**Product brief: benchtop automatic screw fastening machine**

**Who needs it, and why**
- Small and mid-sized electronics assemblers close housings by hand. They buy one or two machines at a time, change jobs often and do their own repairs.
- The operator must be able to load one workpiece while the machine screws another.

**Work**
- M3 pan-head screws (ISO 7045), 6 to 12 mm long, supplied loose.
- Torque adjustable from 0.4 to 1.4 N m. Bit pressed with 25 N or more, never over 60 N.
- Two work positions, each with a screw field of 150 x 280 mm and 10 kg of work on its fixture.
- Screwed faces may differ by 60 mm in height.
- A screw that misses its hole must do no damage.

**Performance**
- Horizontal moves at 700 mm/s or more; 6 s a screw on average.
- Repeatability within 0.1 mm either way.

**Limits**
- Within 1,050 wide, 950 deep and 1,050 mm high, with cables, at every position.
- 85 kg at most.

**Site**
- Indoors, 10 to 35 °C.
- 220 V, 700 W, through an IEC 60320 C14 inlet.
- Shop air at 0.5 to 0.7 MPa, through 4 mm tube.

**Safety and service**
- ISO 12100 and IEC 60204-1.
- A stop cuts power to all motion and nothing falls. Only a deliberate act restarts the machine.
- Terminals and fuses can be reached with hand tools, without losing the work positions' alignment.

**Volume and maker**
- 300 a year.
- We are a machine builder with our own machining, sheet metal and assembly. Outside suppliers cover castings, mouldings, profiles, forgings, springs, coatings, circuit boards and standard components.

---

**What the work demands**

1. **Loads.** Table, saddle and fixture come to about 6 kg, so a full table moves 16 kg. The head with its saddle is about 3 kg, and everything that crosses the machine is under 8 kg. The bit pushes back with up to 50 N.

**Two jobs under one head**

2. **The tables move, and the head only crosses.** With fixed tables, the head would travel 280 mm over the operator's hands, and its whole gantry with it. Instead each table runs 400 mm in y. At the front its rear edge stands at y = 350, 40 mm short of the bit's line at 390. The head crosses 520 mm, from x = -264 to 256, and serves both tables.

3. **Screws are picked up, not blown through a hose.** An M3 x 6 is 8.4 mm long overall, only 1.5 times the width of its 5.6 mm head, so it can jam or turn over in a hose that doesn't fit it closely. A bought presenter stands between the tables, and a vacuum nozzle collects each screw. The price is a trip to the middle for every screw. The tables sit 11 mm outboard of their guides, which leaves 3 mm on each side of the 176 mm shelf.

**One drive, four times**

4. **Belts, not ball screws.** At 700 mm/s a screw of 10 mm lead turns at 4,200 rpm, where a stepper has little torque left. A 24-tooth HTD 3M pulley moves 72 mm a turn, so it needs 583 rpm. All four axes share this pulley, a 10 mm steel-corded belt and NEMA 23 motors.

5. **Force against need.**
   - Y: 700 N mm / 11.46 mm = 61 N at full speed. Half of that gives a full table 30 / 16 = 1.9 m/s², so 800 mm/s takes 0.64 / 3.8 = 0.17 m. Braking takes as much again, so moves under 0.34 m stay slower.
   - X: half of 61 N gives 30 / 8 = 3.8 m/s².
   - Z: 650 / 11.46 = 57 N against 30 N of weight. The brake holds 2,000 / 11.46 = 175 N.

6. **Two size 15 profile rails on each axis, 68 mm apart.** The bit's 50 N acts 135 mm in front of the X rail seat. That is 6.8 N m, or 99 N on each rail. Both seats are milled in one set-up. One rail lies against a shoulder, and the other is set parallel from the saddle.

7. **Idlers that survive assembly.** The axle is tight in both bearings' inner rings. A 3.4 mm steel spacer fills the gap between the rings (13.4 - 2 x 5), so the press force passes through rings, spacer and fork, not through the balls.

8. **Soft ends.** A full table at 800 mm/s carries 0.5 x 16 x 0.64 = 5.1 J. Two polyurethane buffers at each end must take it, which a test has yet to show.

**A frame that leaves the deck free**

9. **Columns outside the base.** Columns standing on the base would leave 714 - 60 = 654 mm between them, but the X drive takes 695 mm from its idler's outer edge to its motor's. Outside, they bolt into the sides' T-slots and the beam keeps its 714 mm.

10. **Beam 110 mm high.** Its 6 mm front wall alone has I = 660,000 mm⁴. Under 80 N of carriage at mid-span it sags 80 x 714³ / (48 x 70,000 x 660,000) = 0.013 mm. The 30 mm columns (I about 190,000 mm⁴ each) are softer sideways: with stiff ends, 130 x 512³ / (24 x 70,000 x 190,000) = 0.055 mm at the drive's peak force, gone once the carriage stands.

**Pressing a screw that may miss**

11. **A spring sets the force, not a motor.** An open-loop Z motor that pressed directly would lose steps on a missed hole. A 16 mm cylinder (201 mm² x 0.45 MPa = 90 N) runs 18 mm to a solid stop and pushes the driver through a spring. At 0.93 N/mm, compressed 30 to 45 mm, it gives 28 to 42 N. With the driver's weight, less the nozzle springs, 31 to 50 N reach the bit. The 15 mm float exceeds the longest screw.

12. **Nozzle.** It yields 10 mm, so the bit can follow the screw home. Its 5.8 mm mouth suits the 5.6 mm head, and 0.6 bar over its 4.8 mm bore holds a screw with 18 mm² x 0.06 = 1.1 N. It unscrews by hand.

**Power, air and access**

13. **Electrics on the floor, under a hatch.** The hatch is 230 mm wide and fits between the Y units. The presenter's stand lifts off two dowels, and the tables stay on their guides, pushed back to free the hatch's front screws.

14. **Stop.** The button's two contacts break both sides of a contactor's coil. The contactor feeds the drives, the screwdriver and the presenter, which would run on if its own 15 V supply weren't broken too. Brake and feed valve hang on the coil's rail, so Z locks and the bit rises. Only the reset button restores power.

15. **Moving lines.** Three cables and three tubes run in a chain with a 70 mm bend radius, ten times the thickest cable.

**Making, at 300 a year**

- Long, constant sections (sides, console, columns, beam, beds, saddles, axis covers) are 6063 extrusions, sawn and drilled, with the guides' seats milled. Left and right share a profile, as do the X and Z saddles. Cast saddles would need the same seats milled.
- Floor, deck, panels and boxes are laser-cut 5052. Folded ones are 1.5 mm thick.
- Head plates, forks, tables and most fixture pieces are milled 6061. The fixture's block is acetal, the stand's base phenolic laminate.
- Nozzle, pins and spacers are turned.
- Bought: rails, motors, belts, bearings, screwdriver, presenter, pneumatics, supplies, drives, chain and switches.

**Assembly**

1. Floor with its electrics, sides, cross bars, deck, console.
2. Y units onto their dowels.
3. Left column and beam as one, then the right column. Draw in the harness, then close the columns.
4. Z unit, motor box, chain, head.
5. Air box, tables, fixtures, rear panel.
6. Connect the leads on the floor through the open hatch; test earth and stop.
7. Hatch, stand and presenter. Slide the shelf, up to 3 mm either way, until the screw lies under the bit.

**Check against the brief**

The changes asked for below are not yet in the model that follows and must be made before its release.

- Two positions, loaded in turn: met in the layout, as a table at the front stands 40 mm short of the bit's line. Loading one while the other is screwed stays unsafe until the guards asked for below are in.
- Screw field: met over the tables, 165 mm wide on the right, 173 on the left, 315 long. Both fixture tops measure 150 x 285 mm, and the bit reaches all of them. The left fixture is the right one turned half round, and its work lies turned too. Unturned, it would lie 26 mm further out, and the bit would reach only 132 mm of its width.
- Height difference of 60 mm: missed with 12 mm screws in blind holes. Such a screw is carried with its tip at 371 mm, 71 mm above the fixture tops at 300, which leaves 71 - 60 = 11 mm for clearance and for the work under the lower face, and that work alone must be over 12 mm thick. Risers 47 mm high instead of 67 must lower the tops to 280, which leaves 31 mm. The nozzle reaches down to 265 mm. A high face close beside a low screw must still clear the 22 mm holder, 20 mm above the nozzle's mouth, and the wider air fittings and block above that.
- M3 screws, 6 to 12 mm: met by the presenter and nozzle chosen; pick-up to be tested.
- Torque: met, 0.3 to 1.6 N m.
- Bit force: met by calculation, 31 to 50 N, as long as the float has travel left.
- Missed hole: met on an open face, 15 mm of float against 12 mm of screw. Missed beside a recess more than 3 mm deep: a 12 mm screw that lands there uses up the float, and the cylinder's 90 N can then press on it. A switch on the driver's slide must stop Z before the float runs out. Its place and its lead have to be worked out, and how fast Z may then approach is to be tested.
- 10 kg of work: met for drive force; the buffers' stop is to be tested.
- 700 mm/s: met, 800 on moves long enough to reach it.
- 6 s a screw: to be tested. Crossing about 1 s, four strokes 1.4 s, 24 turns at 1,000 rpm 1.4 s, settling 0.5 s: about 4.3 s.
- Repeatability of 0.1 mm: to be tested. The steppers have no encoders, and a lost step shows only at the next homing.
- Envelope: met without guards, about 916 x 825 x 940 mm. The chain's bend swings 64 mm past the right column, and a table at the rear stands 52 mm behind the base. Both need free space.
- Mass: 69 kg by estimate, without guards. Four walls and a roof of 3 mm polycarbonate, 0.85 x 0.75 x 0.8 m, add 3.2 m² x 3.6 kg/m² = 11.5 kg, which leaves 4.5 kg for their frame, doors and locks; to be checked, then weighed.
- Temperature: to be tested.
- 220 V, 700 W, C14 inlet: met. Loads peak near 480 W, about 570 W at the inlet.
- Shop air: regulated to 0.45 MPa, 0.05 under the lowest supply. Whether the filter and the 4 mm tube lose less than that while the ejector draws isn't shown and has to be measured.
- Stop: missed in one point. The drives, the screwdriver and the presenter lose their power, but the air stays on, because it lifts the bit. A return spring on the piston rod, for which the cylinder has 90 - 42 = 48 N to spare, must lift the driver, so that a 3/2 feed valve can vent the cylinder at a stop. The spring's place has to be worked out: the coupling's collar ends the feed on the rod stop, which leaves no room between the two.
- Hold and restart: met in the circuit; to be tested. Missed if the air fails too: the driver then sinks 18 mm onto its stop bolts, which the return spring must prevent.
- ISO 12100 and IEC 60204-1: missed. There is no guard at the open front, no safety relay and no valve that dumps the air. The risk assessment must settle these before sale. Within the 134 mm of width, 125 mm of depth, 110 mm of height and 16 kg still free, guards with interlocked doors must enclose the machine, chain bend and rear table travel included, and screen each loading place from the head and the other table; the nozzle's tubes, which bow almost 40 mm over a table at the front, must be led behind that screen. Safety relays, with a contactor for each table, must stop everything at the button but only the table being loaded at its door, which stays locked until that table is at the front, and a hand valve must dump the air.
- Access: met, but stand and presenter come off first, and the hatch draws out to the rear, so the guard there must open too.
- Volume: the processes above suit 300 a year, but the machining and assembly hours for each machine have to be worked out against the shop's capacity.
- Cost: not costed.

design.py (build123d, millimetres) builds the pieces and their assembly, and ends with product, the parts list, where each made piece names the folder of its shop programs. Its other words: bodies: what moves as one, the first standing still; joins: how the copies of a body hold; joints: a tree, each at 0 in the pose drawn; stops: copies that meet at the end of a range; loops: pins that close a linkage; couples: gears, screws, belts and cables; springs: their two ends; cables: drawn only; order: each copy with the way it comes from, and how far; show: about six seconds of the product at work; carries: the load of its use; yearly: how many are made in a year; spec: the ratings, loads, sizes and flows of such a product; drives: what moves each axis; tools: tool points with their payload; tolerances: datums, sizes and fits that matter, by piece. Part 1 of 5:

FILE: design.py
"""Benchtop screwdriving robot: two Y tables, an X-Z head with a vacuum nozzle, and a screw presenter."""

import math

from build123d import *


UP, DOWN, RIGHT, LEFT, BACK, FRONT = (0, 0, 1), (0, 0, -1), (1, 0, 0), (-1, 0, 0), (0, 1, 0), (0, -1, 0)


def both(size):
    return (-size, size)


def grid(xs, ys, zs):
    """Every point that the given coordinates make; each is a number or several."""
    xs, ys, zs = (v if hasattr(v, "__iter__") else (v,) for v in (xs, ys, zs))
    return [(x, y, z) for x in xs for y in ys for z in zs]


def row(count, pitch, middle=0):
    return [middle + (k - (count - 1) / 2) * pitch for k in range(count)]


def shifted(points, x=0, y=0, z=0):
    return [(a + x, b + y, c + z) for a, b, c in points]


# ---------------------------------------------------------------- screws and their holes
# Set screws, shoulder screws and all screws on the axes and the head go in with medium thread locker
PITCH = {3: 0.5, 4: 0.7, 5: 0.8, 6: 1, 8: 1.25}
TAP_DRILL = {3: 2.5, 4: 3.3, 5: 4.2, 6: 5, 8: 6.8}
CLEAR = {3: 3.4, 4: 4.5, 5: 5.5, 6: 6.6, 8: 9}
COUNTERBORE = {3: 6.2, 4: 7.5, 5: 9.5}
CAP_HEAD = {3: (5.5, 2.5), 4: (7, 3), 5: (8.5, 4), 6: (10, 5), 8: (13, 6)}  # ISO 4762: across, key
BUTTON_KEY = {3: 2, 4: 2.5, 5: 3, 6: 4}  # ISO 7380 and ISO 10642
SINK = 2.24  # ISO 10642: head across, in diameters
CLINCH = {3: (4.2, 6.3, 1.5), 4: (5.4, 7.9, 2)}  # hole, body across, body high
DOWEL, DOWEL_DEEP = 5, 8
DIAMOND_D, DIAMOND_W, DIAMOND_LAND, DIAMOND_L = 4.93, 3.8, 1.2, 12  # the second pin of a pair
DIAMOND_SHANK_D, DIAMOND_SHANK_L = DOWEL + 0.02, 7  # p6, pressed into H7 with retaining compound
LEAD_IN, PORT_THREAD, BEAM_THREAD = 0.3, 12, 18
SHEET, BEND_R = 1.5, 1.5
FOLD = SHEET + BEND_R

# ---------------------------------------------------------------- base
BASE_HALF, BASE_BOTTOM, DECK_Z = 357, 10, 135
BASE_FRONT, BASE_REAR = 65, 698
SIDE_W, WALL = 30, 3
INSIDE_HALF = BASE_HALF - SIDE_W
SLOT_Z = (38, 107)  # two T-slots of size 8 along each side
SLOT_MOUTH, SLOT_W, SLOT_DEEP = 8.2, 16.5, 11
TOP_SLOT_X, TOP_SLOT_MOUTH, TOP_SLOT_W, TOP_SLOT_DEEP = -11, 7, 12, 7
SIDE_PORTS = grid(-22.5, BASE_REAR, (17, 128.5))
FLOOR_Z, FLOOR_T, DECK_T = BASE_BOTTOM, 6, 3
FLOOR_TOP = FLOOR_Z + FLOOR_T
FLOOR_LEDGE, BAR_LEDGE, DECK_LEDGE = (18, 8), (26, 10), (6, 4)  # wide, thick
FLOOR_SCREW_X, FLOOR_SCREW_Y = 318, row(4, 180, 382)
FEET = grid(both(280), (160, 655), FLOOR_Z)
BAR_Y, BAR_HALF, BAR_W, BAR_H, BAR_SCREW_X = (105, 410, 605), 320, 20, 30, 310
BAR_TOP = DECK_Z - DECK_T
DECK_SCREW_X = 280
HATCH_HALF, HATCH_REAR, HATCH_R, HATCH_GAP, HATCH_SCREW_X = 115, 636, 25, 0.3, 108  # its seams run beside the Y units and under the stand
HATCH_SCREWS = grid(both(HATCH_SCREW_X), BAR_Y[::2], 0)
HARNESS_Y, HARNESS_Z, HARNESS_D, LEAD_HOLE = 600, 72.5, 25, 9  # way from the base into each column
DOWEL_RIB = (12, 10)  # in each side at the harness's height, for the column's dowels

# ---------------------------------------------------------------- console
NOSE_LOW, NOSE_HIGH, RECESS = 52, 92, 25
SLOPE_RUN = DECK_Z - NOSE_HIGH  # at 45 degrees
CONSOLE_PORTS = [(7, 59), (58, 128), (31, 51)]
CAP_T, CAP_REAR, CAP_LIP, CAP_SCREW_Y = 3, 92, 2, 80
SLOPE = Plane((0, SLOPE_RUN / 2, NOSE_HIGH + SLOPE_RUN / 2), RIGHT, (0, -1, 1)).location
APRON = Plane((0, RECESS, 30), RIGHT, FRONT).location
BUTTON_X, RESET_X, STOP_X, BUTTON_HOLE = (-133, 101, 151, 315), 201, 251, 22.3
ROCKER_X, ROCKER_CUT = -281, (30.4, 22.2)  # for a 3 mm panel
ROCKER_DEEP, ROCKER_TABS, TAB, RECEPTACLE = 17, grid(both(6), both(5), 0), (0.8, 6.3, 9), (5, 9.5, 22)  # DIN 46244 tabs in insulated receptacles
USB_X, USB_CUT, USB_SCREWS = 215, (17, 10), grid(both(16), 0, 0)
DSUB_X, DSUB_CUT, DSUB_SCREWS = 274, (20.5, 11.4, 3.35), grid(both(12.5), 0, 0)  # wide, high, corner: D-sub shell E mounted from behind, IEC 60807
DSUB_NOSE, DSUB_REAR, DSUB_SLANT, DSUB_DEEP, JACK_H = (16.3, 7.9, 2.5), (19.3, 10.7, 3), 10, 9, 3.3
KEYPAD = SLOPE * Pos(-255, 0, 0)
KEYPAD_FACE, KEYPAD_WINDOW, KEYPAD_BOARD = (118, 44, 1), (111, 37), (144, 46)
KEYPAD_SCREWS, KEYPAD_GAP, BOARD_T = grid(both(67), both(18), 0), 5, 1.6
KEY = (9.5, 9)
JOG_KEYS = [(1, 9), (30, 9), (15.5, 3), (1, -3), (30, -3), (15.5, -9.5)]
MODE_KEYS = [(-48, -9.5), (-36, -9.5), (-24, -9.5), (45, 3), (45, -9.5)]
DIGITS_AT, DIGITS, LAMP_AT, LAMP_D = (-35, 8), (34, 14), (45, 13), 3.2

# ---------------------------------------------------------------- linear axes
# In an axis's own frame x runs from the idler to the motor, y across, and z rises from the rail seat.
# Guides, drives and sensors lie under the covers
RAIL_W, RAIL_H, RAIL_PITCH, RAIL_SINK = 15, 10, 40, 4.5  # miniature profile rail, size 15, ISO 12090-2
BLOCK_H, BLOCK_W, BLOCK_L, LONG_BLOCK_L = 16, 32, 42, 59
BLOCK_HOLES, LONG_BLOCK_HOLES = grid(both(10), both(12.5), 0), grid(both(12.5), both(12.5), 0)
RAIL_Y, BLOCK_X, OVERRUN = 34, 29, 10
SKIM = 0.5  # stock on the extrusions wherever a rail, a block or the next link is seated
# Two buffers meet each end of a saddle 3 to 5 beyond its travel, and stop a loaded table from full speed (5.2 J) in 5.5 more
BUFFER_D, BUFFER_L, BUFFER_Z, Y_BUFFER_Z, STUD_L = 10, 18, 21, 17.5, 6
BUFFER_POSTS = {"X": (20, 30), "Y": (20, 45), "Z": (0, 75)}  # at the idler's end and at the motor's
BED_T, CHANNEL_HALF, CHANNEL_Z, SHOULDER_H, LIP_Y, LIP_H = 6, 15, -2, 3, 51, 15
BELT_PITCH, BELT_W, BELT_BACK, BELT_LAND, BELT_TOOTH = 3, 10, 0.8, 0.38, 1.15  # HTD 3M
TEETH, PULLEY_FLANGE, PULLEY_W = 24, 26, 13.4
PITCH_R = TEETH * BELT_PITCH / (2 * math.pi)
TURN_PER_MM = 360 / (TEETH * BELT_PITCH)
BELT_Z = BELT_W / 2
MOTOR_W, MOTOR_PILOT, MOTOR_FLANGE, MOTOR_SHAFT, MOTOR_FLAT = 56.4, 38.1, 5, 21, 3.5  # NEMA 23
MOTOR_L, Z_MOTOR_L, BRAKE_L, ROTOR_D, SHAFT_D = 76, 56, 29, 35, 8
MOTOR_SOCKET, MOTOR_PLUG = (6, 18, 10), (8, 15, 6)  # on the stator's rear cap, toward the idler
TORQUE, Z_TORQUE = (700, 1500), (650, 950)  # N mm on 24 V, at full speed and at a crawl
BEARING, INNER_RING, AXLE_L = (5, 16, 5), 8.5, 22  # 625
IDLER_BORE, IDLER_WEB = BEARING[1] - 2, PULLEY_W - 2 * BEARING[2]  # between the two seats
SPACER_BORE, SPACER_D, SPACER_COLLAR = DOWEL + 0.1, 8, (IDLER_BORE - 0.4, 2)  # between the inner rings
MOTOR_HOLES, PILOT_BORE = grid(both(23.57), both(23.57), 0), MOTOR_PILOT + 0.1
IDLER_X, FORK_HALF, FORK_BACK, FORK_WEB, FORK_NOSE, FORK_TOP = 26, 12, -20, 6, 7, 16
FORK_NOTCH, SHIM_T, EAR_TOP = 38, 0.5, 12
FORK_GAP = PULLEY_W + 2 * SHIM_T
PULL_Y, Y_PULL_Y, PULL_Z, PULL_WAY = 20, 50, 7.5, 9  # tension screws
RELIEF_HALF, RELIEF_Z = 17.5, BLOCK_H + 1  # seat of belt anchor and flag under the saddle
ANCHOR_HALF, ANCHOR_BACK, ANCHOR_LOW, ANCHOR_SCREWS, LEDGE_Z = 22, 3.5, 0.5, grid(both(14), 7, 0), 11.2  # its back passes the sensor's screws
GROOVES, GROOVE_W, GROOVE_DEEP, GROOVE_END = row(14, BELT_PITCH), 2, 1.2, 9.9
CLAMP_T, CLAMP_SCREWS = 2, grid(both(5), 0, 13.5)
KEY_NOTCH, KEY_NOTCH_DEEP = 4, 3.5  # at home, a key reaches the clamp through the lip and between the blocks
CLAMP_Y = PITCH_R + BELT_BACK - 0.2  # squeezes the belt's back
FLAG_X, FLAG_L, FLAG_FOOT, FLAG_DROP, FLAG_T = 36, 14, 9.5, 11, 1
FLAG_SCREWS, SENSOR_SCREWS, SENSOR_WAY = grid(both(3.5), -6, 0), grid(both(7.5), 0, 0), 5.5
HOLD_Y = 20.5  # screws that hold a bed down
SADDLE_HALF, SADDLE_TOP, ARM_IN, ARM_OUT, ARM_TOP = 50, 24, 50, 59, 35
ARM_Y = (ARM_IN + ARM_OUT) / 2
HEAD_SCREWS = row(4, 25)
COVER_Z, COVER_HALF, COVER_FACE, COVER_T, COVER_SCREW_Y = 25, 45, 33, 6, 24  # the slot between cover and lip is narrower than a finger
COVER_LINES = row(4, 7.5)

Y_X, Y_START, Y_LENGTH, Y_MOTOR, Y_HOME, Y_TRAVEL = 183, 64, 628, 590, 101, 400
Y_HALF, Y_FOOT, Y_FOOT_Y, Y_WALL_H, Y_END_T, END_T = 66, 8, 49, 8, 12, 8
Y_DOWELS, Y_DOWEL_SLOT, SEAT_DOWEL_DEEP = grid([y - Y_START for y in BAR_Y[::2]], Y_FOOT_Y, -Y_FOOT), (8, DOWEL + 0.02), 6  # a slot in front, a hole behind
Y_SEAT = DECK_Z + Y_FOOT
Y_BED_SCREWS, Y_COVER_SCREWS = grid(0, both(Y_FOOT_Y), -1), grid(0, both(62), 20)
Y_SADDLE_HALF, Y_SADDLE_TOP, LEG_Y, LEG_W, LEG_TOP = 60, 22, 74, 12, 38
LEG_SCREWS = grid(both(45), both(LEG_Y), LEG_TOP)

COLUMN_Y, COLUMN_W, COLUMN_D, COLUMN_WALL, COLUMN_CAP = 500, 30, 120, 6, 3
COLUMN_WEBS, COLUMN_PADS, COLUMN_BOLTS, COLUMN_DOWELS = (27.5, 83.5), (35, 76), (15, 101), (15, 75)
COLUMN_FRONT, COLUMN_BACK = 7.5, 5  # walls
COLUMN_COVER, COLUMN_COVER_T, COLUMN_COVER_SCREWS = ((68, 118), both(48)), 2, grid(COLUMN_PADS[1], both(36), 0)  # over the window at the harness's lower bend
BEAM_Z, BEAM_HALF, BEAM_DEEP, BEAM_REBATE = 585, 55, 55, 12
BEAM_TOP = BEAM_Z + BEAM_HALF
BEAM_PORTS, BEAM_DOWELS = grid(0, both(43), (-15, -36)), grid(0, both(47), -7)
X_SEAT = COLUMN_Y + COVER_Z
X_LENGTH, X_MOTOR, X_HOME, X_TRAVEL = 2 * BASE_HALF, 680, 93, 520
X_COVER_SCREW = 23  # outward from a column's inner face
REAR_COVER_DEEP, REAR_COVER_SCREWS, REAR_COVER_SCREW_Z = 52, row(3, 320), -49
HEAD_X = X_HOME - BASE_HALF
Z_SEAT = X_SEAT - ARM_TOP - BED_T
Z_START, Z_LENGTH, Z_MOTOR, Z_HOME, Z_TRAVEL, Z_HALF = 476, 318, 269, 172, 100, 53
Z_END_SCREWS = grid(0, both(47), -1.5)
JUNCTION_X, JUNCTION_SCREWS, JUNCTION_H = 226, grid(0, both(HOLD_Y), 0), 14  # on the Z bed's back

Y_AXES = [Plane((x, Y_START, Y_SEAT), BACK, UP).location for x in both(Y_X)]
X_AXIS = Plane((-BASE_HALF, X_SEAT, BEAM_Z), RIGHT, FRONT).location
Z_AXIS = Plane((HEAD_X, Z_SEAT, Z_START), UP, FRONT).location

# ---------------------------------------------------------------- cable chain and motor box
LINK, LINK_H, LINK_W, LINK_SWING = 22, 20, 34, 30
LINKS_LYING, LINKS_BENT, LINKS_UPPER = 15, 10, 12
LINK_TURN = 180 / LINKS_BENT
CHAIN_X, CHAIN_Y, BOX_TOP = -219, 600, Z_START + Z_LENGTH + END_T
CHAIN_RISE = LINK / math.sin(math.radians(LINK_TURN / 2))
CHAIN_FOOT = (BOX_TOP - BEAM_TOP - CHAIN_RISE - LINK_H) / 2
CHAIN_Z = BEAM_TOP + CHAIN_FOOT + LINK_H / 2
CHAIN_END_X = CHAIN_X + (LINKS_LYING - LINKS_UPPER) * LINK
CHAIN_TAB, CHAIN_SCREW_X, CHAIN_SCREW_Y = 3, 20, 7
GROMMET_X, GROMMET_HOLE = -290, 25
BOX_LOW, BOX_REAR, BOX_LAP = 676, 578, 9
BOX_MID, BOX_DEEP = (BOX_LOW + BOX_TOP) / 2, BOX_REAR - Z_SEAT - BED_T
BOX_SCREW_Z, BOX_WAY_Y, BOX_WAY_Z = (690, 770), 540, 728
BOX_SOCKETS = {"Driver": (40, 765 - BOX_MID, 0), "Sensor": (-40, 765 - BOX_MID, 0)}  # GX16, in the box's back
BRACKET_X, BRACKET_Y, BRACKET_T = (0, 128), (495, 618), 3
BRACKET_SCREWS, TONGUE_HALF, TONGUE_FRONT, TONGUE_SCREWS = grid((14, 38), 560, 0), 42, 468, grid(both(34), 476, 0)  # on the box; on the Z unit
CLIP_X, CLIP_Y, CLIP_D, CLIP_TAB = -42, 545, 20, 17

# ---------------------------------------------------------------- head; heights are above the bench
HEAD_Z, HEAD_T = Z_START + Z_HOME, 10
HEAD_Y = Z_SEAT - ARM_TOP - HEAD_T
HEAD_HALF, HEAD_WAIST, HEAD_TONGUE = 64, 48, 17
HEAD_TOP, HEAD_SHOULDER, HEAD_LOW, HEAD_TIP = 705, 588, 451, 432
FLOAT_RAIL, DRIVER_BLOCK_Z, NOZZLE_BLOCK_Z = 240, 626, 475
FLOAT_RAIL_Z = HEAD_TIP + FLOAT_RAIL / 2
SLIDE_Y, SLIDE_T, BIT_OUT = HEAD_Y - BLOCK_H, 8, 25
SLIDE_MID = SLIDE_Y - SLIDE_T / 2
BIT_Y = SLIDE_Y - SLIDE_T - BIT_OUT
PLATE_HALF, PLATE_TOP, PLATE_LOW, PLATE_CORNER = 50, 650, 510, 5
PLATE_ROW, PLATE_SHORT_ROW = grid(-37, row(12, 11, 583 - PLATE_TOP), SLIDE_T), grid(33, row(3, 13, 533 - PLATE_TOP), SLIDE_T)
GRIP_Z, GRIP_H, GRIP_HALF, GRIP_SCREW_X, SEAT_SCREW_X, GRIP_GAP, GRIP_CAP, NOSE_D = 543, 12, 29, 22, 14, 1, 20, 28
DRIVER_Z, DRIVER_L, GUARD_L = 552, 184, 134
BIT_D, BIT_TIP = 4, 385.3  # the tip only just enters the recess, so that a screw seals on the nozzle's seat however it is turned
DRIVER_CORE, CLUTCH_TOP, NOSE_L, LEVER_W, LEVER_Z = 27, 55, 37, 14, (77, 143)
TUBE, ELBOW, FITTING_L, COLLAR_L, AIR_THREAD, AIR_PORT = 4, (15.5, 12), 14, 3, 4, 4.6  # push-in fittings M5
FEED, FLOAT, YIELD = 18, 15, 10
CYLINDER_X, CYLINDER_Y, CYLINDER_L, CYLINDER_PORTS = 40, HEAD_Y - BLOCK_H / 2, 140, (11, 124)
MOUNT_T, MOUNT_X, MOUNT_FRONT = 8, (-22, HEAD_HALF - CYLINDER_X), -18
MOUNT_SCREWS = grid(both(16), HEAD_Y + HEAD_T / 2 - CYLINDER_Y, MOUNT_T)
LUG_Z, LUG_H, LUG_X, LUG_D, LUG_SCREW_X = 598, 12, (-22, 9), 14.5, (-17, -9)  # behind the driver plate
# The push spring gives 28 N as fitted and 42 N at the end of the float; with the weight, and less the nozzle's springs, 31 to 50 N reach the bit
PUSH_PIN, PUSH_SPRING = (6, 60), (1.2, 12, 18, 78)  # across, long; wire, across, coils, free length
COUPLING_D, COUPLING_L, COUPLING_COLLAR = 12, 38, (15, 4)
COUPLING_Z, LUG_TOP = LUG_Z + PUSH_PIN[1], LUG_Z + LUG_H
SLEEVE_D, SLEEVE_BORE, SLEEVE_L, COUPLING_THREADS = 9, 6.5, COUPLING_Z - LUG_TOP - FLOAT, (11, 15)  # threads: for pin and rod
CYLINDER_NOSE, NOSE_NUT, NOSE_NUT_SEAT, ROD_D, ROD_OUT = (10, 1), (14, 4), 20, 5, 28
ROD_STOP_HALF, ROD_STOP_FRONT, ROD_STOP_H = 15, -10, 8
ROD_STOP_Z = COUPLING_Z + COUPLING_L - COUPLING_COLLAR[1] - FEED - ROD_STOP_H
ROD_STOP_SCREWS = grid(both(11), ROD_STOP_FRONT, ROD_STOP_H / 2)
PIN_PLAY = 0.5  # round coupling, push pin and pillars: the rail alone guides the slides
STOP_BOLT_X, STOP_BLOCK, STOP_SCREW_X = 38.5, (19, 30, 11), 5
NOZZLE_TOP, NOZZLE_LOW, NOZZLE_HALF, EAR_HALF, EAR_H, PILLAR_X = PLATE_LOW - YIELD, 440, 17.5, 27.5, 8, 23.5
PILLAR, PILLAR_SPRING = (4, 30), (0.5, 5.6, 16, 26)
EAR_Z = PLATE_LOW - PILLAR[1]
FOOT_X, FOOT_FRONT, FOOT_H, PINCH_X, SLIT, SLIT_END = (-26, 20), -14, 14, -18, 1.5, 15
FOOT_SCREWS = grid(both(8), SLIDE_MID - BIT_Y, 0)
HOLDER_Z = NOZZLE_LOW - FOOT_H
SPIGOT_D, SPIGOT_PLAY, HOLDER_D, HOLDER_L, HOLDER_FLATS, HOLDER_PORT = 12, 0.02, 22, 23, 18, -9
BUSH_D, BUSH_L, SEAL_D, SEAL_L, HOLDER_BORE = 8, 6, 6.5, 2, 5.5
NOZZLE_THREAD, NOZZLE_PITCH, NOZZLE_STUB, NOZZLE_L, NOZZLE_BORE, NOZZLE_MOUTH = 8, 0.75, 10.5, 20, 4.8, 5.8  # mouth for an ISO 7045 M3 head
NOZZLE_D, NOZZLE_COLLAR, NOZZLE_RELIEF, MOUTH_L, NOZZLE_SOCKET = 7.5, (11, 4), (7, 1.5), 2.5, (12, 14.5)
EJECTOR_PLATE, EJECTOR_STEM, EJECTOR_T = (-22, 28, 823), (16, 673, 718), 4  # left, right, top; right, bottom, step
EJECTOR_PLATE_SCREWS = grid(-3, (680 - HEAD_Z, 696 - HEAD_Z), 0)
EJECTOR_X, SWITCH_X, EJECTOR_Z, EJECTOR_H, EJECTOR_PORT, EJECTOR_SCREWS = 3, 19, 788, 16, 25, grid(0, (-24, 8), 0)
EJECTOR_INLET = (EJECTOR_X, HEAD_Y - EJECTOR_T - EJECTOR_H / 2, EJECTOR_Z + 33)

# ---------------------------------------------------------------- tables and fixtures
TABLE_X, TABLE_Y, TABLE = 194, 192.5, (206, 315, 10)
TABLE_Z = Y_SEAT + LEG_TOP
TABLE_OFFSET = (TABLE_X - Y_X, TABLE_Y - Y_START - Y_HOME)
PAD, PAD_T, RIM, NEST_PLAY, STRAP_T, HEEL = 53, 12, 15, 0.1, 5, 1
PAD_SCREWS, PAD_CLAMPS = [(RIM / 2, 28, 0), (28, RIM / 2, 0)], [(RIM / 2, 45, 0), (45, RIM / 2, 0)]
PAD_KEY = (40, 40, PAD_T)  # a dowel in one pad lets the fixture down one way round only; on the left table that is half round, within the bit's reach
FIXTURE = (TABLE[0] - 2 * RIM, TABLE[1] - 2 * RIM, 10)
RISER, WINDOW, WINDOW_R = (139, 67, 12), (80, 31), 10
RISER_X, RISER_Y, RISER_SCREW_X = (RISER[0] - FIXTURE[0]) / 2, (FIXTURE[1] - RISER[2]) / 2, 62
RISER_SCREWS = grid(both(RISER_SCREW_X), both(RISER_Y), 0)
NEST_T, TOP_T, TOP_LIP = 17, 3, 11
TOP_HOLES = grid((-35, 37, 50, 63), row(4, 65, 10), TOP_T)
PINS, PIN_D, PIN_HEAD, PIN_HIGH, PIN_DEEP = [(0, -120, 0), (-60, 10, 0), (0, 125, 0)], 5, 6.5, 7, 15

# ---------------------------------------------------------------- presenter and its stand
STAND_Y, STAND = 494, (176, 294, 12)
STAND_SCREWS = grid(both(79), [y - STAND_Y for y in BAR_Y[1:]], STAND[2])
STAND_DOWELS, SHELF_SHIFT = grid(both(50), BAR_Y[1] - STAND_Y, 0), 3  # the shelf slides either way in y, to bring the pick point under the bit
POSTS, POST_D, POST_L, POST_THREAD = grid(both(67), both(132), 0), 12, 79, 11
SHELF_Z = DECK_Z + STAND[2] + POST_L
PRESENTER_Y, PRESENTER_Z, PRESENTER_HALF, PRESENTER_SIDE = 375, 246, 68, 3
PRESENTER_L, PRESENTER_STEP = 225, 88
PRESENTER_LOW, PRESENTER_HIGH, PRESENTER_FEET, PRESENTER_FOOT, FOOT_SEAT = 73, 159, grid(both(52), (20, 205), 0), 16, 2
FOOT_POCKETS = (16.3, 17)  # in the shelf: the front pair places the presenter, the rear pair leaves it free
ESCAPE_HALF, ESCAPE_DEEP, ESCAPE_Z, COUNTER_AT, COUNTER = 17, 54, 44, (33.5, PRESENTER_STEP, 129), (50, 39, 1)
LID_HALF, LID_Y = 58, (PRESENTER_STEP + 16, PRESENTER_L - 10)
EDGE_STOP, EDGE_STOP_Y, EDGE_SCREWS = (15, 120, 25), 445, grid(0, both(45), 0)
EDGE_STOP_X = PRESENTER_HALF + PRESENTER_SIDE + EDGE_STOP[0] / 2  # pushed against the presenter before their screws are tightened

# ---------------------------------------------------------------- air box; x to the front, y up, z away from the column
AIR_Y, AIR_Z, AIR_DEEP, AIR_HIGH, AIR_WIDE = 548, 524, 110, 226, 76.5
AIR_BOX = Plane((-BASE_HALF - COLUMN_W, AIR_Y, AIR_Z), FRONT, LEFT).location
AIR_SCREWS = grid([AIR_Y - COLUMN_Y - y for y in COLUMN_PADS], (-98, 85), SHEET)
MANIFOLD_AT, MANIFOLD_SCREWS = (AIR_Y - COLUMN_Y - COLUMN_PADS[1], -20, SHEET), grid(0, both(22), 0)
GAUGE_AT, BLANK_AT, REGULATOR_AT = grid(AIR_DEEP / 2, (54, 1, -54), 40)
AIR_OUTLETS = [(28, AIR_HIGH / 2, 46), (28, AIR_HIGH / 2, 16), (-17, AIR_HIGH / 2, 16)]
AIR_SOCKETS, SOCKET_HOLE = grid(28, -AIR_HIGH / 2, (47, 18)), 16.2  # GX16
FILTER_AT = (-AIR_DEEP / 2, -64, 48)
GAUGE_D, BLANK_D, REGULATOR_D, REGULATOR_L, BULKHEAD_D = 40, 10, 30, 41.5, 12
LID_FLANGE, LID_SCREW_X, LID_SCREW_Z = 18, 40, 11

# ---------------------------------------------------------------- electrics
# Every terminal lies under the hatch and between the cross bars
SUPPLIES = {"Main supply": ((-192, 495), (215, 115, 30), grid(both(75), both(25), 0), 4),
            "Driver supply": ((192, 495), (215, 115, 30), grid(both(75), both(25), 0), 4),
            "Presenter supply": ((-137, 355), (78, 51, 28), grid(both(27.5), 0, 0), 3)}  # place, size, holes, thread
SUPPLY_SCREW_IN = {3: 2, 4: 4}  # by thread; a longer screw could touch a supply's live parts
DRIVE_AXES, DRIVES, DRIVE, DRIVE_SCREWS = ("y1", "z", "x", "y2"), grid(row(4, 48, 6), 310, FLOOR_TOP), (34, 118, 75.5), grid(0, both(56), 3)  # on edge, terminals up
CONTROLLER_AT, CONTROLLER, CONTROLLER_SCREWS, STANDOFF = (0, 182), (180, 120), grid(both(85), both(55), 0) + grid(-16, both(44), 0), 10
CONTACTOR_AT, CONTACTOR_SCREWS, CONTACTOR_TERMINAL_Z = (-50, 515, FLOOR_TOP), grid(0, both(30), 4), 40
FUSES_AT, FUSES, FUSE_PITCH, FUSE_SCREWS = (0, 450, FLOOR_TOP), (106, 44, 30), 13, grid(both(48), 0, 4)
CONTROL_AT, CONTROL, CONTROL_SCREWS = (28, 515, FLOOR_TOP), (96, 64, 30), grid(both(43), 0, 4)
STRIP_AT, STRIP_WAYS, STRIP_SCREWS = (0, 574, FLOOR_TOP), 10, grid(both(58), 0, 6)
MAINS_LANE = -258  # the leads to and from the rocker are clipped along it
MAINS_CLIPS = grid(MAINS_LANE + CLIP_TAB, row(3, 110, 270), FLOOR_TOP)
FLOOR_UNITS = {"Stepper drive": (DRIVES, DRIVE_SCREWS, 8), "Contactor": ([CONTACTOR_AT], CONTACTOR_SCREWS, 10), "Fuse block": ([FUSES_AT], FUSE_SCREWS, 10),
               "Driver control": ([CONTROL_AT], CONTROL_SCREWS, 10), "Terminal strip": ([STRIP_AT], STRIP_SCREWS, 12),
               "Cable clip": (MAINS_CLIPS, [(0, 0, 3)], 8)}  # places, M4 screws, their length
REAR = Plane((0, BASE_REAR, 72), LEFT, BACK).location  # x runs to the left
INLET_X, INLET_CUT, INLET_SCREWS = 265, (27.5, 32), grid(both(20), 0, 0)  # IEC 60320 C14
INLET_PINS, PLUG_L, LUG_L, TERMINAL_Z = [(-7, 3), (7, 3), (0, 7)], 41, 17, 16
REAR_SOCKETS, BUZZER_X, EARTH_AT = (125, 95, 65), -260, (232, -28, SHEET)
FLOOR_EARTH, CONSOLE_EARTH, BEAM_EARTH = (-75, 650, FLOOR_TOP), (-240, 38, BASE_BOTTOM + WALL), (630, 0, -BEAM_DEEP)
DECK_EARTH, HATCH_EARTH = (-60, 652, -DECK_T), (-100, 565, -DECK_T)
SIDE_EARTH = (-SIDE_W - BAR_LEDGE[0], 630, BAR_TOP - BAR_H - BAR_LEDGE[1] / 2)
FAN_SCREWS, VENTS = grid(both(25), both(25), 0), row(8, 9, -100)
# the controller's sockets: x, y, turn
SOCKETS = {"supply": (-70, 51, 90), "contactor": (-54.5, 53, 0), "head": (-33.75, 53, 0), "presenter": (-17, 53, 0),
           "y1 home": (-4, 53, 0), "y2 home": (10, 53, 0), "x home": (24, 53, 0),
           "driver": (-83, 28, 90), "valves": (-83, 12, 90), "buzzer": (-83, -2, 90), "fan": (-83, -13, 90), "stop": (-83, -27, 90), "reset": (-83, -41, 90),
           "y1 drive": (83, -27, 90), "y2 drive": (83, -9, 90), "z drive": (83, 9, 90), "x drive": (83, 27, 90),
           "keypad": (-45, -53, 0), "buttons": (-10, -53, 0), "usb": (20, -53, 0), "pendant": (60, -53, 0)}
KEYPAD_SOCKET = (62, 0)
POLE_PITCH = {"PH": 2, "XH": 2.5, "VH": 3.96}  # by JST series
SOCKET_SERIES = {**dict.fromkeys(SOCKETS, "XH"), "supply": "VH", "stop": "VH", "reset": "VH", "driver": "PH", "valves": "PH"}  # against swapped leads


# ================================================================ features
def block(x, y, z, mode=Mode.ADD):
    """A box between two values on each axis."""
    with Locations(tuple(sum(v) / 2 for v in (x, y, z))):
        Box(*(abs(v[1] - v[0]) for v in (x, y, z)), mode=mode)


def aim(point, normal, x_dir=None):
    return Plane(origin=point, x_dir=x_dir or (BACK if normal[0] else RIGHT), z_dir=normal).location


def boss(points, normal, d, high, mode=Mode.ADD):
    """Cylinders that rise from the points along the normal, or sink if high is negative."""
    with Locations(*[aim(p, normal) * Pos(0, 0, high / 2) for p in points]):
        Cylinder(d / 2, abs(high), mode=mode)


def disc(d, z0, z1, mode=Mode.ADD):
    boss([(0, 0, z0)], UP, d, z1 - z0, mode)


def drilled(points, normal, d, deep):
    boss(points, normal, d, -deep, Mode.SUBTRACT)


def tapped(points, normal, m, deep):
    """A blind thread, drilled three pitches deeper."""
    drilled(points, normal, m, deep)
    drilled(points, normal, TAP_DRILL[m], deep + 3 * PITCH[m])


def counterbored(points, normal, m, deep):
    with Locations(*[aim(p, normal) for p in points]):
        for d, high in ((CLEAR[m], deep), (COUNTERBORE[m], m)):
            Cylinder(d / 2, high, align=(Align.CENTER, Align.CENTER, Align.MAX), mode=Mode.SUBTRACT)


def coned(points, normal, d, mouth, deep):
    drilled(points, normal, d, deep)
    with Locations(*[aim(p, normal) for p in points]):
        Cone(d / 2, mouth / 2, (mouth - d) / 2, align=(Align.CENTER, Align.CENTER, Align.MAX), mode=Mode.SUBTRACT)


def countersunk(points, normal, m, deep):
    coned(points, normal, CLEAR[m], SINK * m, deep)


def reamed(points, normal, d, deep):
    """An H7 hole with a lead-in."""
    coned(points, normal, d, d + 2 * LEAD_IN, deep)


def doweled(points, normal, deep=DOWEL_DEEP + 1):
    reamed(points, normal, DOWEL, deep)
    drilled(points, normal, DOWEL - 0.2, deep + 1)


def outline(points):
    """A polygon; a point's third number is the radius of its corner."""
    with BuildSketch() as sketch:
        Polygon(*[p[:2] for p in points], align=None)
        for x, y, *radius in points:
            if radius and radius[0]:
                fillet(sketch.vertices().sort_by_distance((x, y, 0))[0], radius[0])
    return sketch.sketch


def oblong(x, y, radius=0):
    return outline([(x[0], y[0], radius), (x[1], y[0], radius), (x[1], y[1], radius), (x[0], y[1], radius)])


def symmetric(half):
    return outline(half + [(-p[0], *p[1:]) for p in reversed(half)])


def long_hole(at, length, width, turn=0):
    with BuildSketch() as sketch:
        with Locations(at[:2]):
            SlotOverall(length, width, rotation=turn)
    return sketch.sketch


def hexagon(flats):
    with BuildSketch() as sketch:
        RegularPolygon(flats / 2, 6, major_radius=False)
    return sketch.sketch


def prism(sketch, start, end, plane=Plane.XY, mode=Mode.ADD):
    extrude(plane.offset(start) * sketch, end - start, dir=plane.z_dir, mode=mode)


def plate(size, radius=0):
    prism(oblong(both(size[0] / 2), both(size[1] / 2), radius), 0, size[2])


def window(at, size, start, end, radius=0):
    prism(Pos(*at) * oblong(both(size[0] / 2), both(size[1] / 2), radius), start, end, mode=Mode.SUBTRACT)


def turned(points, mode=Mode.ADD):
    """Revolves a profile of (radius, z) about z."""
    revolve(Plane.XZ * outline(points), Axis.Z, mode=mode)


def flange(turn, out, half, high, t=SHEET):
    """A flange folded up from a sheet on z = 0, with an inside radius of t; its outer face lies "out" from the middle, toward the angle "turn"."""
    section = outline([(out - 2.5 * t, 0), (out, 0, 2 * t), (out, high), (out - t, high), (out - t, t, t), (out - 2.5 * t, t)])
    prism(section, -half, half, Plane(Rot(0, 0, turn) * Plane.XZ.location))


def tray(half_x, half_y, high_x, high_y):
    """A sheet with four flanges, whose corners close above a relief."""
    relief = 2.5 * SHEET
    block(both(half_x - relief), both(half_y - relief), (0, SHEET))
    for side in (1, -1):
        flange(90 - 90 * side, half_x, half_y - relief, high_x)
        flange(90 * side, half_y, half_x - relief, high_y)
        block((side * half_x, side * (half_x - SHEET)), both(half_y), (relief, high_x))
        block(both(half_x - SHEET - 0.3), (side * half_y, side * (half_y - SHEET)), (relief, high_y))


def other_hand(piece):
    with BuildPart() as part:
        mirror(piece, Plane.YZ)
    return part.part


# ================================================================ base
def side_section():
    """Seen from the front, with the outer face at x = 0."""
    with BuildSketch() as sketch:
        add(oblong((-SIDE_W, 0), (BASE_BOTTOM, DECK_Z)))
        add(oblong((WALL - SIDE_W, -WALL), (BASE_BOTTOM + WALL, DECK_Z - TOP_SLOT_DEEP - WALL)), mode=Mode.SUBTRACT)
        for z in SLOT_Z:
            with Locations((0, z)):
                add(oblong((-SLOT_DEEP - WALL, 0), both(SLOT_W / 2 + WALL)))
                add(oblong((-SLOT_DEEP, -WALL), both(SLOT_W / 2)), mode=Mode.SUBTRACT)
                add(oblong((-WALL, 0), both(SLOT_MOUTH / 2)), mode=Mode.SUBTRACT)
        with Locations((TOP_SLOT_X, DECK_Z)):
            add(oblong(both(TOP_SLOT_W / 2), (-TOP_SLOT_DEEP, -2)), mode=Mode.SUBTRACT)
            add(oblong(both(TOP_SLOT_MOUTH / 2), (-2, 0)), mode=Mode.SUBTRACT)
        add(oblong((-DOWEL_RIB[0], 0), [HARNESS_Z + z for z in both(DOWEL_RIB[1] / 2)]))
        for (wide, thick), top in ((FLOOR_LEDGE, FLOOR_TOP + FLOOR_LEDGE[1]), (BAR_LEDGE, BAR_TOP - BAR_H), (DECK_LEDGE, BAR_TOP)):
            add(oblong((-SIDE_W - wide, -SIDE_W), (top - thick, top)))
        with Locations(*[(x, z) for x, _, z in SIDE_PORTS]):
            Rectangle(9, 9)
            Circle(TAP_DRILL[4] / 2, mode=Mode.SUBTRACT)
    return sketch.sketch


def side_dowels():
    return grid(0, [COLUMN_Y + y for y in COLUMN_DOWELS], HARNESS_Z)


def make_right_side():
    with BuildPart() as part:
        prism(side_section(), -BASE_REAR, -BASE_FRONT, Plane.XZ)
        drilled(grid(FLOOR_SCREW_X - BASE_HALF, FLOOR_SCREW_Y, FLOOR_TOP), DOWN, 5, FLOOR_LEDGE[1])
        drilled(grid(BAR_SCREW_X - BASE_HALF, BAR_Y, BAR_TOP - BAR_H), UP, 5, BAR_LEDGE[1])
        drilled(SIDE_PORTS, BACK, 4, PORT_THREAD)
        tapped([SIDE_EARTH], LEFT, 4, 8)
        drilled([(0, HARNESS_Y, HARNESS_Z)], RIGHT, HARNESS_D, SIDE_W)
        reamed(side_dowels(), RIGHT, DOWEL, DOWEL_DEEP + 1)
    return part.part


def make_left_side():
    return other_hand(make_right_side())


def make_floor():
    with BuildPart() as part:
        block(both(INSIDE_HALF - 0.5), (BASE_FRONT + 0.5, BASE_REAR - 0.5), (FLOOR_Z, FLOOR_TOP))
        drilled(grid(both(FLOOR_SCREW_X), FLOOR_SCREW_Y, FLOOR_TOP), UP, CLEAR[5], FLOOR_T)
        drilled(FEET, DOWN, CLEAR[8], FLOOR_T)
        drilled([FLOOR_EARTH], UP, 4, FLOOR_T)
        for at, _, holes, m in SUPPLIES.values():
            drilled(shifted(holes, *at, FLOOR_TOP), UP, CLEAR[m], FLOOR_T)
        for units, holes, _ in FLOOR_UNITS.values():
            drilled([(at[0] + x, at[1] + y, FLOOR_TOP) for at in units for x, y, _ in holes], UP, 4, FLOOR_T)
        drilled(shifted(CONTROLLER_SCREWS, *CONTROLLER_AT, FLOOR_TOP), UP, 3, FLOOR_T)
    return part.part


def hold_down_x():
    return [x + y for x in both(Y_X) for y in both(HOLD_Y)]


def y_unit_dowels():
    return [(x - across, Y_START + along, 0) for x in both(Y_X) for along, across, _ in Y_DOWELS]


def make_cross_bar():
    """Drilled alike for all three places, and for either way round."""
    with BuildPart() as part:
        block(both(BAR_HALF), both(BAR_W / 2), (-BAR_H, 0))
        counterbored(grid(both(BAR_SCREW_X), 0, 0), UP, 5, BAR_H)
        tapped(grid([*hold_down_x(), *both(STAND_SCREWS[0][0])], 0, 0), UP, 5, 13)
        tapped(grid(both(DECK_SCREW_X) + both(HATCH_SCREW_X), 0, 0), UP, 3, 9)
        doweled(grid([x + y for x in both(Y_X) for y in both(Y_FOOT_Y)] + [x for x, _, _ in STAND_DOWELS], 0, 0), UP)
    return part.part


def make_deck():
    with BuildPart() as part:
        block(both(INSIDE_HALF - 0.3), (BASE_FRONT, BASE_REAR), (-DECK_T, 0))
        drilled(grid(hold_down_x(), BAR_Y, 0) + y_unit_dowels(), UP, CLEAR[5], DECK_T)
        drilled([DECK_EARTH], DOWN, CLEAR[4], DECK_T)
        countersunk(grid(both(DECK_SCREW_X), BAR_Y[1:], 0), UP, 3, DECK_T)
        drilled(grid(both(Y_X), Y_START + Y_HOME - FLAG_X, 0), UP, LEAD_HOLE, DECK_T)
        for x in both(Y_X):
            window((x, Y_START + Y_MOTOR - MOTOR_SOCKET[0] / 2), (MOTOR_W + 4, MOTOR_W + MOTOR_SOCKET[0] + 2), -DECK_T, 0, 4)
        prism(oblong(both(HATCH_HALF + HATCH_GAP), (0, HATCH_REAR + HATCH_GAP), HATCH_R), -DECK_T, 0, mode=Mode.SUBTRACT)
    return part.part


def make_deck_hatch():
    """Over every terminal, fuse and drive. With the stand lifted off its dowels, it rises clear of them and draws out to the rear."""
    with BuildPart() as part:
        prism(symmetric([(HATCH_HALF, BASE_FRONT), (HATCH_HALF, HATCH_REAR, HATCH_R)]), -DECK_T, 0)
        countersunk(HATCH_SCREWS, UP, 3, DECK_T)
        drilled(shifted(STAND_SCREWS, 0, STAND_Y, -STAND[2]) + shifted(STAND_DOWELS, 0, STAND_Y), UP, CLEAR[5], DECK_T)
        drilled([HATCH_EARTH], DOWN, CLEAR[4], DECK_T)
    return part.part


def console_section():
    mitre = WALL * math.tan(math.radians(22.5))
    with BuildSketch() as sketch:
        add(outline([(BASE_FRONT, DECK_Z), (SLOPE_RUN, DECK_Z), (0, NOSE_HIGH), (0, NOSE_LOW), (RECESS, NOSE_LOW), (RECESS, BASE_BOTTOM),
                     (BASE_FRONT, BASE_BOTTOM), (BASE_FRONT, FLOOR_TOP), (BASE_FRONT - WALL, FLOOR_TOP), (BASE_FRONT - WALL, BASE_BOTTOM + WALL),
                     (RECESS + WALL, BASE_BOTTOM + WALL), (RECESS + WALL, NOSE_LOW + WALL), (WALL, NOSE_LOW + WALL), (WALL, NOSE_HIGH - mitre),
                     (SLOPE_RUN + mitre, DECK_Z - WALL), (BASE_FRONT, DECK_Z - WALL)]))
        with Locations(*CONSOLE_PORTS):
            Rectangle(8.5, 8.5)
            Circle(TAP_DRILL[4] / 2, mode=Mode.SUBTRACT)
    return sketch.sketch


def keypad_window():
    return oblong(both(KEYPAD_WINDOW[0] / 2), both(KEYPAD_WINDOW[1] / 2), 3.5)


def d_shape(wide, high, corner):
    """The outline of a D-sub shell; it is widest across its upper corners."""
    top = wide / 2 - corner + corner / math.tan(math.radians(45 - DSUB_SLANT / 2))
    return symmetric([(top - high * math.tan(math.radians(DSUB_SLANT)), -high / 2, corner), (top, high / 2, corner)])


def make_console():
    with BuildPart() as part:
        prism(console_section(), -BASE_HALF, BASE_HALF, Plane.YZ)
        prism(keypad_window(), -WALL, 0, Plane(KEYPAD), Mode.SUBTRACT)
        with Locations(KEYPAD):
            drilled(KEYPAD_SCREWS, UP, CLEAR[3], WALL)
        with Locations(SLOPE):
            drilled(grid((*BUTTON_X, RESET_X, STOP_X), 0, 0), UP, BUTTON_HOLE, WALL)
        for x, (wide, high) in ((ROCKER_X, ROCKER_CUT), (USB_X, USB_CUT)):
            prism(Pos(x, 0) * oblong(both(wide / 2), both(high / 2)), -WALL, 0, Plane(APRON), Mode.SUBTRACT)
        prism(Pos(DSUB_X, 0) * d_shape(*DSUB_CUT), -WALL, 0, Plane(APRON), Mode.SUBTRACT)
        with Locations(APRON):
            drilled(shifted(USB_SCREWS, USB_X), UP, CLEAR[3], WALL)
            drilled(shifted(DSUB_SCREWS, DSUB_X), UP, 3.2, WALL)
        drilled([CONSOLE_EARTH], UP, CLEAR[4], WALL)
        for side in (1, -1):
            drilled([(side * BASE_HALF, y, z) for y, z in CONSOLE_PORTS], (side, 0, 0), 4, PORT_THREAD)
    return part.part


def make_console_cap():
    with BuildPart() as part:
        prism(outline([(CAP_REAR, BASE_BOTTOM, 2), (CAP_REAR, DECK_Z, 2), (SLOPE_RUN - CAP_LIP, DECK_Z, 2), (-CAP_LIP, NOSE_HIGH, 2), (-CAP_LIP, NOSE_LOW, 1),
                       (RECESS - 2 * CAP_LIP, NOSE_LOW, 1), (RECESS - 2 * CAP_LIP, BASE_BOTTOM, 2)]), 0, CAP_T)
        drilled([(y, z, CAP_T) for y, z in CONSOLE_PORTS], UP, CLEAR[4], CAP_T)
        drilled(grid(CAP_SCREW_Y, SLOT_Z, CAP_T), UP, CLEAR[5], CAP_T)
    return part.part


def rear_screws():
    return [(side * (BASE_HALF + x), z - REAR.position.Z, SHEET) for side in (1, -1) for x, _, z in SIDE_PORTS]


def make_rear_panel():
    with BuildPart() as part:
        prism(oblong(both(BASE_HALF), (BASE_BOTTOM - REAR.position.Z, DECK_Z - REAR.position.Z), 2), 0, SHEET)
        drilled(rear_screws() + [EARTH_AT] + shifted(FAN_SCREWS, z=SHEET), UP, CLEAR[4], SHEET)
        window((INLET_X, 0), INLET_CUT, 0, SHEET, 1)
        drilled(shifted(INLET_SCREWS, INLET_X, 0, SHEET), UP, CLINCH[3][0], SHEET)
        drilled(grid(REAR_SOCKETS, 0, SHEET), UP, SOCKET_HOLE, SHEET)
        drilled([(BUZZER_X, 0, SHEET)], UP, BUTTON_HOLE, SHEET)
        with BuildSketch():
            with Locations(*grid([*VENTS, *row(6, 7.5)], 0, 0)):
                SlotOverall(44, 4.5, rotation=90)
        extrude(amount=SHEET, mode=Mode.SUBTRACT)
    return part.part


def make_keypad_face():
    with BuildPart() as part:
        plate(KEYPAD_FACE, 2)
        for at, (wide, high) in [(at, KEY) for at in JOG_KEYS + MODE_KEYS] + [(DIGITS_AT, DIGITS)]:
            window(at, (wide + 0.8, high + 0.8), 0, KEYPAD_FACE[2], 1)
        drilled([(*LAMP_AT, 0)], DOWN, LAMP_D, KEYPAD_FACE[2])
    return part.part


def make_keypad_board():
    with BuildPart() as part:
        plate((*KEYPAD_BOARD, BOARD_T))
        drilled(KEYPAD_SCREWS, DOWN, 3.2, BOARD_T)
    return part.part


def make_controller_board():
    with BuildPart() as part:
        plate((*CONTROLLER, BOARD_T))
        drilled(CONTROLLER_SCREWS, DOWN, 3.2, BOARD_T)
    return part.part

# ================================================================ what the four linear axes share
def rail_length(travel):
    return travel + 2 * BLOCK_X + BLOCK_L + 2 * OVERRUN


def rail_holes(length, middle=0):
    return row(int((length - 12) // RAIL_PITCH) + 1, RAIL_PITCH, middle)


def saddle_holes(top):
    return [(a + x, b + y, top) for a, b, _ in grid(both(BLOCK_X), both(RAIL_Y), 0) for x, y, _ in BLOCK_HOLES]


def bed_face():
    """Half of the belt channel, a rail seat and its shoulder, as extruded."""
    edge = RAIL_Y + RAIL_W / 2 - SKIM
    return [(CHANNEL_HALF, CHANNEL_Z), (CHANNEL_HALF, SKIM), (edge, SKIM), (edge, SHOULDER_H)]


def milled_seat(x, y):
    """A face that is milled over a piece's whole length; the cutter runs off both ends."""
    return oblong((x[0] - 12, x[1] + 12), y, 9)


def rail_seats(length):
    """Milled in one set-up. One rail lies against its shoulder; the other has room to be set parallel from the saddle."""
    edge, inner = RAIL_Y + RAIL_W / 2, CHANNEL_HALF - 1
    return [milled_seat((0, length), y) for y in ((inner, edge), (-edge - SKIM, -inner))]


def fork_notch():
    return oblong((-5, FORK_NOTCH), both(FORK_HALF + 0.1), 3.5)


def bed_features(length, middle, travel, motor, sensor):
    for sketch in rail_seats(length):
        prism(sketch, 0, SHOULDER_H, mode=Mode.SUBTRACT)
    drilled(grid(rail_holes(rail_length(travel), middle), both(RAIL_Y), 0), UP, 3, BED_T)
    drilled(shifted(MOTOR_HOLES, motor), UP, 4, BED_T)
    reamed([(motor, 0, -BED_T)], DOWN, PILOT_BORE, BED_T)
    drilled(shifted(SENSOR_SCREWS, sensor), UP, 3, BED_T)
    drilled([(sensor, 0, 0)], UP, SENSOR_WAY, BED_T)
    prism(fork_notch(), -BED_T, 0, mode=Mode.SUBTRACT)


def skimmed(z, normal, reach):
    """Takes the extrusion's stock off the faces that stand furthest along the normal."""
    block(both(reach), both(reach), (z, z + normal[2] * SKIM), Mode.SUBTRACT)


def key_notches(home):
    for x, _, _ in shifted(CLAMP_SCREWS, home):
        block((x - KEY_NOTCH / 2, x + KEY_NOTCH / 2), (LIP_Y, BEAM_HALF), (LIP_H - KEY_NOTCH_DEEP, LIP_H), Mode.SUBTRACT)


def saddle_features(top, flag_side):
    counterbored(saddle_holes(top), UP, 3, top - BLOCK_H)
    countersunk(shifted(ANCHOR_SCREWS, z=top), UP, 3, top - RELIEF_Z)
    drilled(shifted(FLAG_SCREWS, flag_side * FLAG_X, 0, top), UP, 3, top - RELIEF_Z)


def fork(pull):
    """Carries the idler; two screws in its ears draw the belt tight."""
    with BuildPart() as part:
        prism(symmetric([(FORK_HALF, -BED_T), (FORK_HALF, SHOULDER_H + 0.1, 3.5), (pull + 5, SHOULDER_H + 0.1), (pull + 5, EAR_TOP),
                         (FORK_HALF, EAR_TOP, 3.5), (FORK_HALF, FORK_TOP)]), FORK_BACK, FORK_BACK + FORK_WEB, Plane.YZ)
        for z in ((-BED_T, BELT_Z - FORK_GAP / 2), (BELT_Z + FORK_GAP / 2, FORK_TOP)):
            block((FORK_BACK, FORK_NOSE), both(FORK_HALF), z)
        reamed([(0, 0, FORK_TOP)], UP, DOWEL, FORK_TOP + BED_T)
        drilled(grid(FORK_BACK, both(pull), PULL_Z), LEFT, 4, FORK_WEB)
    return part.part


def make_idler_fork():
    return fork(PULL_Y)


def make_y_idler_fork():
    return fork(Y_PULL_Y)


def make_idler_spacer():
    """Faced to match the idler's web, it touches the inner rings only; its collar centres it until the axle is in."""
    collar, collar_l = SPACER_COLLAR
    with BuildPart() as part:
        disc(SPACER_D, *both(IDLER_WEB / 2))
        disc(collar, *both(collar_l / 2))
        for side in (1, -1):
            reamed([(0, 0, side * IDLER_WEB / 2)], (0, 0, side), SPACER_BORE, IDLER_WEB)
    return part.part


def make_belt_anchor():
    """Its grooves take the belt's teeth; the ledge above them seats the clamp plate."""
    land = PITCH_R - BELT_LAND
    with BuildPart() as part:
        block(both(ANCHOR_HALF), (ANCHOR_BACK, land), (ANCHOR_LOW, RELIEF_Z))
        block(both(ANCHOR_HALF), (ANCHOR_BACK, CLAMP_Y), (LEDGE_Z, RELIEF_Z))
        with BuildSketch(Plane.XZ.offset(-land)):
            with Locations(*grid(GROOVES, 0, 0)):
                SlotCenterToCenter(2 * GROOVE_END, GROOVE_W, rotation=90)
        extrude(amount=GROOVE_DEEP, mode=Mode.SUBTRACT)
        drilled(CLAMP_SCREWS, FRONT, 3, CLAMP_Y)
        tapped(shifted(ANCHOR_SCREWS, z=RELIEF_Z), UP, 3, 9)
    return part.part


def make_belt_clamp():
    with BuildPart() as part:
        prism(oblong(both(ANCHOR_HALF), (ANCHOR_LOW, RELIEF_Z - 0.2), 1.5), 0, CLAMP_T)
        drilled([(x, z, 0) for x, _, z in CLAMP_SCREWS], DOWN, 3.2, CLAMP_T)
    return part.part


def make_home_flag():
    """The foot lies on z = 0 and the blade stands on y = 0."""
    with BuildPart() as part:
        flange(-90, FLAG_T / 2, FLAG_L / 2, FLAG_DROP, FLAG_T)
        block(both(FLAG_L / 2), (2 * FLAG_T, FLAG_FOOT), (0, FLAG_T))
        drilled([(x, -y, 0) for x, y, _ in FLAG_SCREWS], DOWN, CLEAR[3], FLAG_T)
    return part.part


# ================================================================ Y units
def y_bed_section():
    sole = -Y_FOOT - SKIM
    return symmetric(bed_face() + [(Y_FOOT_Y + 5, SHOULDER_H), (Y_FOOT_Y + 5, WALL - BED_T), (Y_HALF - WALL, WALL - BED_T), (Y_HALF - WALL, Y_WALL_H),
                                   (Y_HALF, Y_WALL_H), (Y_HALF, -BED_T), (Y_FOOT_Y + 4, -BED_T), (Y_FOOT_Y + 4, sole), (Y_FOOT_Y - 4, sole), (Y_FOOT_Y - 4, -BED_T),
                                   (HOLD_Y + 5, -BED_T), (HOLD_Y + 5, sole), (HOLD_Y - 5, sole), (HOLD_Y - 5, -BED_T)])


def y_dowel_slot():
    return long_hole(Y_DOWELS[0], *Y_DOWEL_SLOT)


def y_hold_down():
    return grid([y - Y_START for y in BAR_Y], both(HOLD_Y), 0)


def y_motor_seat():
    return oblong((Y_MOTOR - MOTOR_W / 2 - 2, Y_LENGTH + 6), both(RAIL_Y), 6)


def make_y_bed():
    with BuildPart() as part:
        prism(y_bed_section(), 0, Y_LENGTH, Plane.YZ)
        skimmed(-Y_FOOT, DOWN, Y_LENGTH)
        prism(y_motor_seat(), -Y_FOOT, -BED_T, mode=Mode.SUBTRACT)
        bed_features(Y_LENGTH, Y_HOME + Y_TRAVEL / 2, Y_TRAVEL, Y_MOTOR, Y_HOME - FLAG_X)
        drilled(y_hold_down(), UP, CLEAR[5], Y_FOOT)
        prism(y_dowel_slot(), -Y_FOOT, SEAT_DOWEL_DEEP - Y_FOOT, mode=Mode.SUBTRACT)
        doweled(Y_DOWELS[1:], DOWN, SEAT_DOWEL_DEEP)
        tapped(Y_BED_SCREWS, LEFT, 4, 10)
        tapped(shifted(Y_BED_SCREWS, Y_LENGTH), RIGHT, 4, 10)
    return part.part


def make_y_end_plate():
    with BuildPart() as part:
        prism(oblong(both(Y_HALF), (-BED_T, COVER_Z), 1), -Y_END_T, 0, Plane.YZ)
        counterbored(shifted(Y_BED_SCREWS, -Y_END_T), LEFT, 4, Y_END_T)
        counterbored(shifted(Y_COVER_SCREWS, -Y_END_T), LEFT, 3, Y_END_T)
        drilled(grid(-Y_END_T, both(Y_PULL_Y), PULL_Z), LEFT, CLEAR[4], Y_END_T)
        tapped(grid(0, both(RAIL_Y), Y_BUFFER_Z), RIGHT, 4, STUD_L + 1.5)
    return part.part


def y_cover_section():
    return symmetric([(Y_HALF - 8, COVER_Z - 2), (Y_HALF - 8, BLOCK_H), (Y_HALF, BLOCK_H), (Y_HALF, COVER_Z, 1)])


def make_y_cover():
    with BuildPart() as part:
        prism(y_cover_section(), 0, Y_LENGTH, Plane.YZ)
        tapped(Y_COVER_SCREWS, LEFT, 3, 9)
        tapped(shifted(Y_COVER_SCREWS, Y_LENGTH), RIGHT, 3, 9)
    return part.part


def y_saddle_section():
    """Cranked, to pass between the bed's wall and the cover's bead."""
    inner, outer, wing, under, top = LEG_Y - LEG_W / 2, LEG_Y + LEG_W / 2, Y_WALL_H + 1, BLOCK_H - SKIM, LEG_TOP + SKIM
    return symmetric([(RELIEF_HALF, RELIEF_Z), (RELIEF_HALF, under), (LIP_Y, under), (LIP_Y, wing), (outer, wing, 1), (outer, top), (inner, top),
                      (inner, BLOCK_H - 1, 1), (LIP_Y + 6, BLOCK_H - 1, 1), (LIP_Y + 6, Y_SADDLE_TOP)])


def y_block_seat():
    return milled_seat(both(Y_SADDLE_HALF), both(LIP_Y))


def make_y_saddle():
    with BuildPart() as part:
        prism(y_saddle_section(), -Y_SADDLE_HALF, Y_SADDLE_HALF, Plane.YZ)
        prism(y_block_seat(), BLOCK_H - SKIM, BLOCK_H, mode=Mode.SUBTRACT)
        skimmed(LEG_TOP, UP, 2 * LEG_Y)
        saddle_features(Y_SADDLE_TOP, -1)
        tapped(LEG_SCREWS, UP, 5, 13)
        doweled(grid(0, both(LEG_Y), LEG_TOP), UP)
    return part.part


# ================================================================ columns and beam
def column_section():
    """The face toward the beam lies on x = 0, the front on y = 0."""
    with BuildSketch() as sketch:
        add(oblong((0, COLUMN_W), (0, COLUMN_D), 1))
        add(oblong((COLUMN_WALL, COLUMN_W - WALL), (COLUMN_FRONT, COLUMN_D - COLUMN_BACK)), mode=Mode.SUBTRACT)
        for y in COLUMN_PADS:
            add(oblong((COLUMN_W - 7, COLUMN_W), (y - 6, y + 6)))
        with Locations(*grid(COLUMN_W / 2, COLUMN_WEBS, 0)):
            Rectangle(COLUMN_W, WALL)
            Circle(4)
            Circle(TAP_DRILL[4] / 2, mode=Mode.SUBTRACT)
        with Locations(*grid((0, COLUMN_W), COLUMN_WEBS, 0)):
            Rectangle(1.2, 2, mode=Mode.SUBTRACT)  # lines along both faces
    return sketch.sketch


def column_bolts():
    return grid(COLUMN_WALL, COLUMN_BOLTS, SLOT_Z)
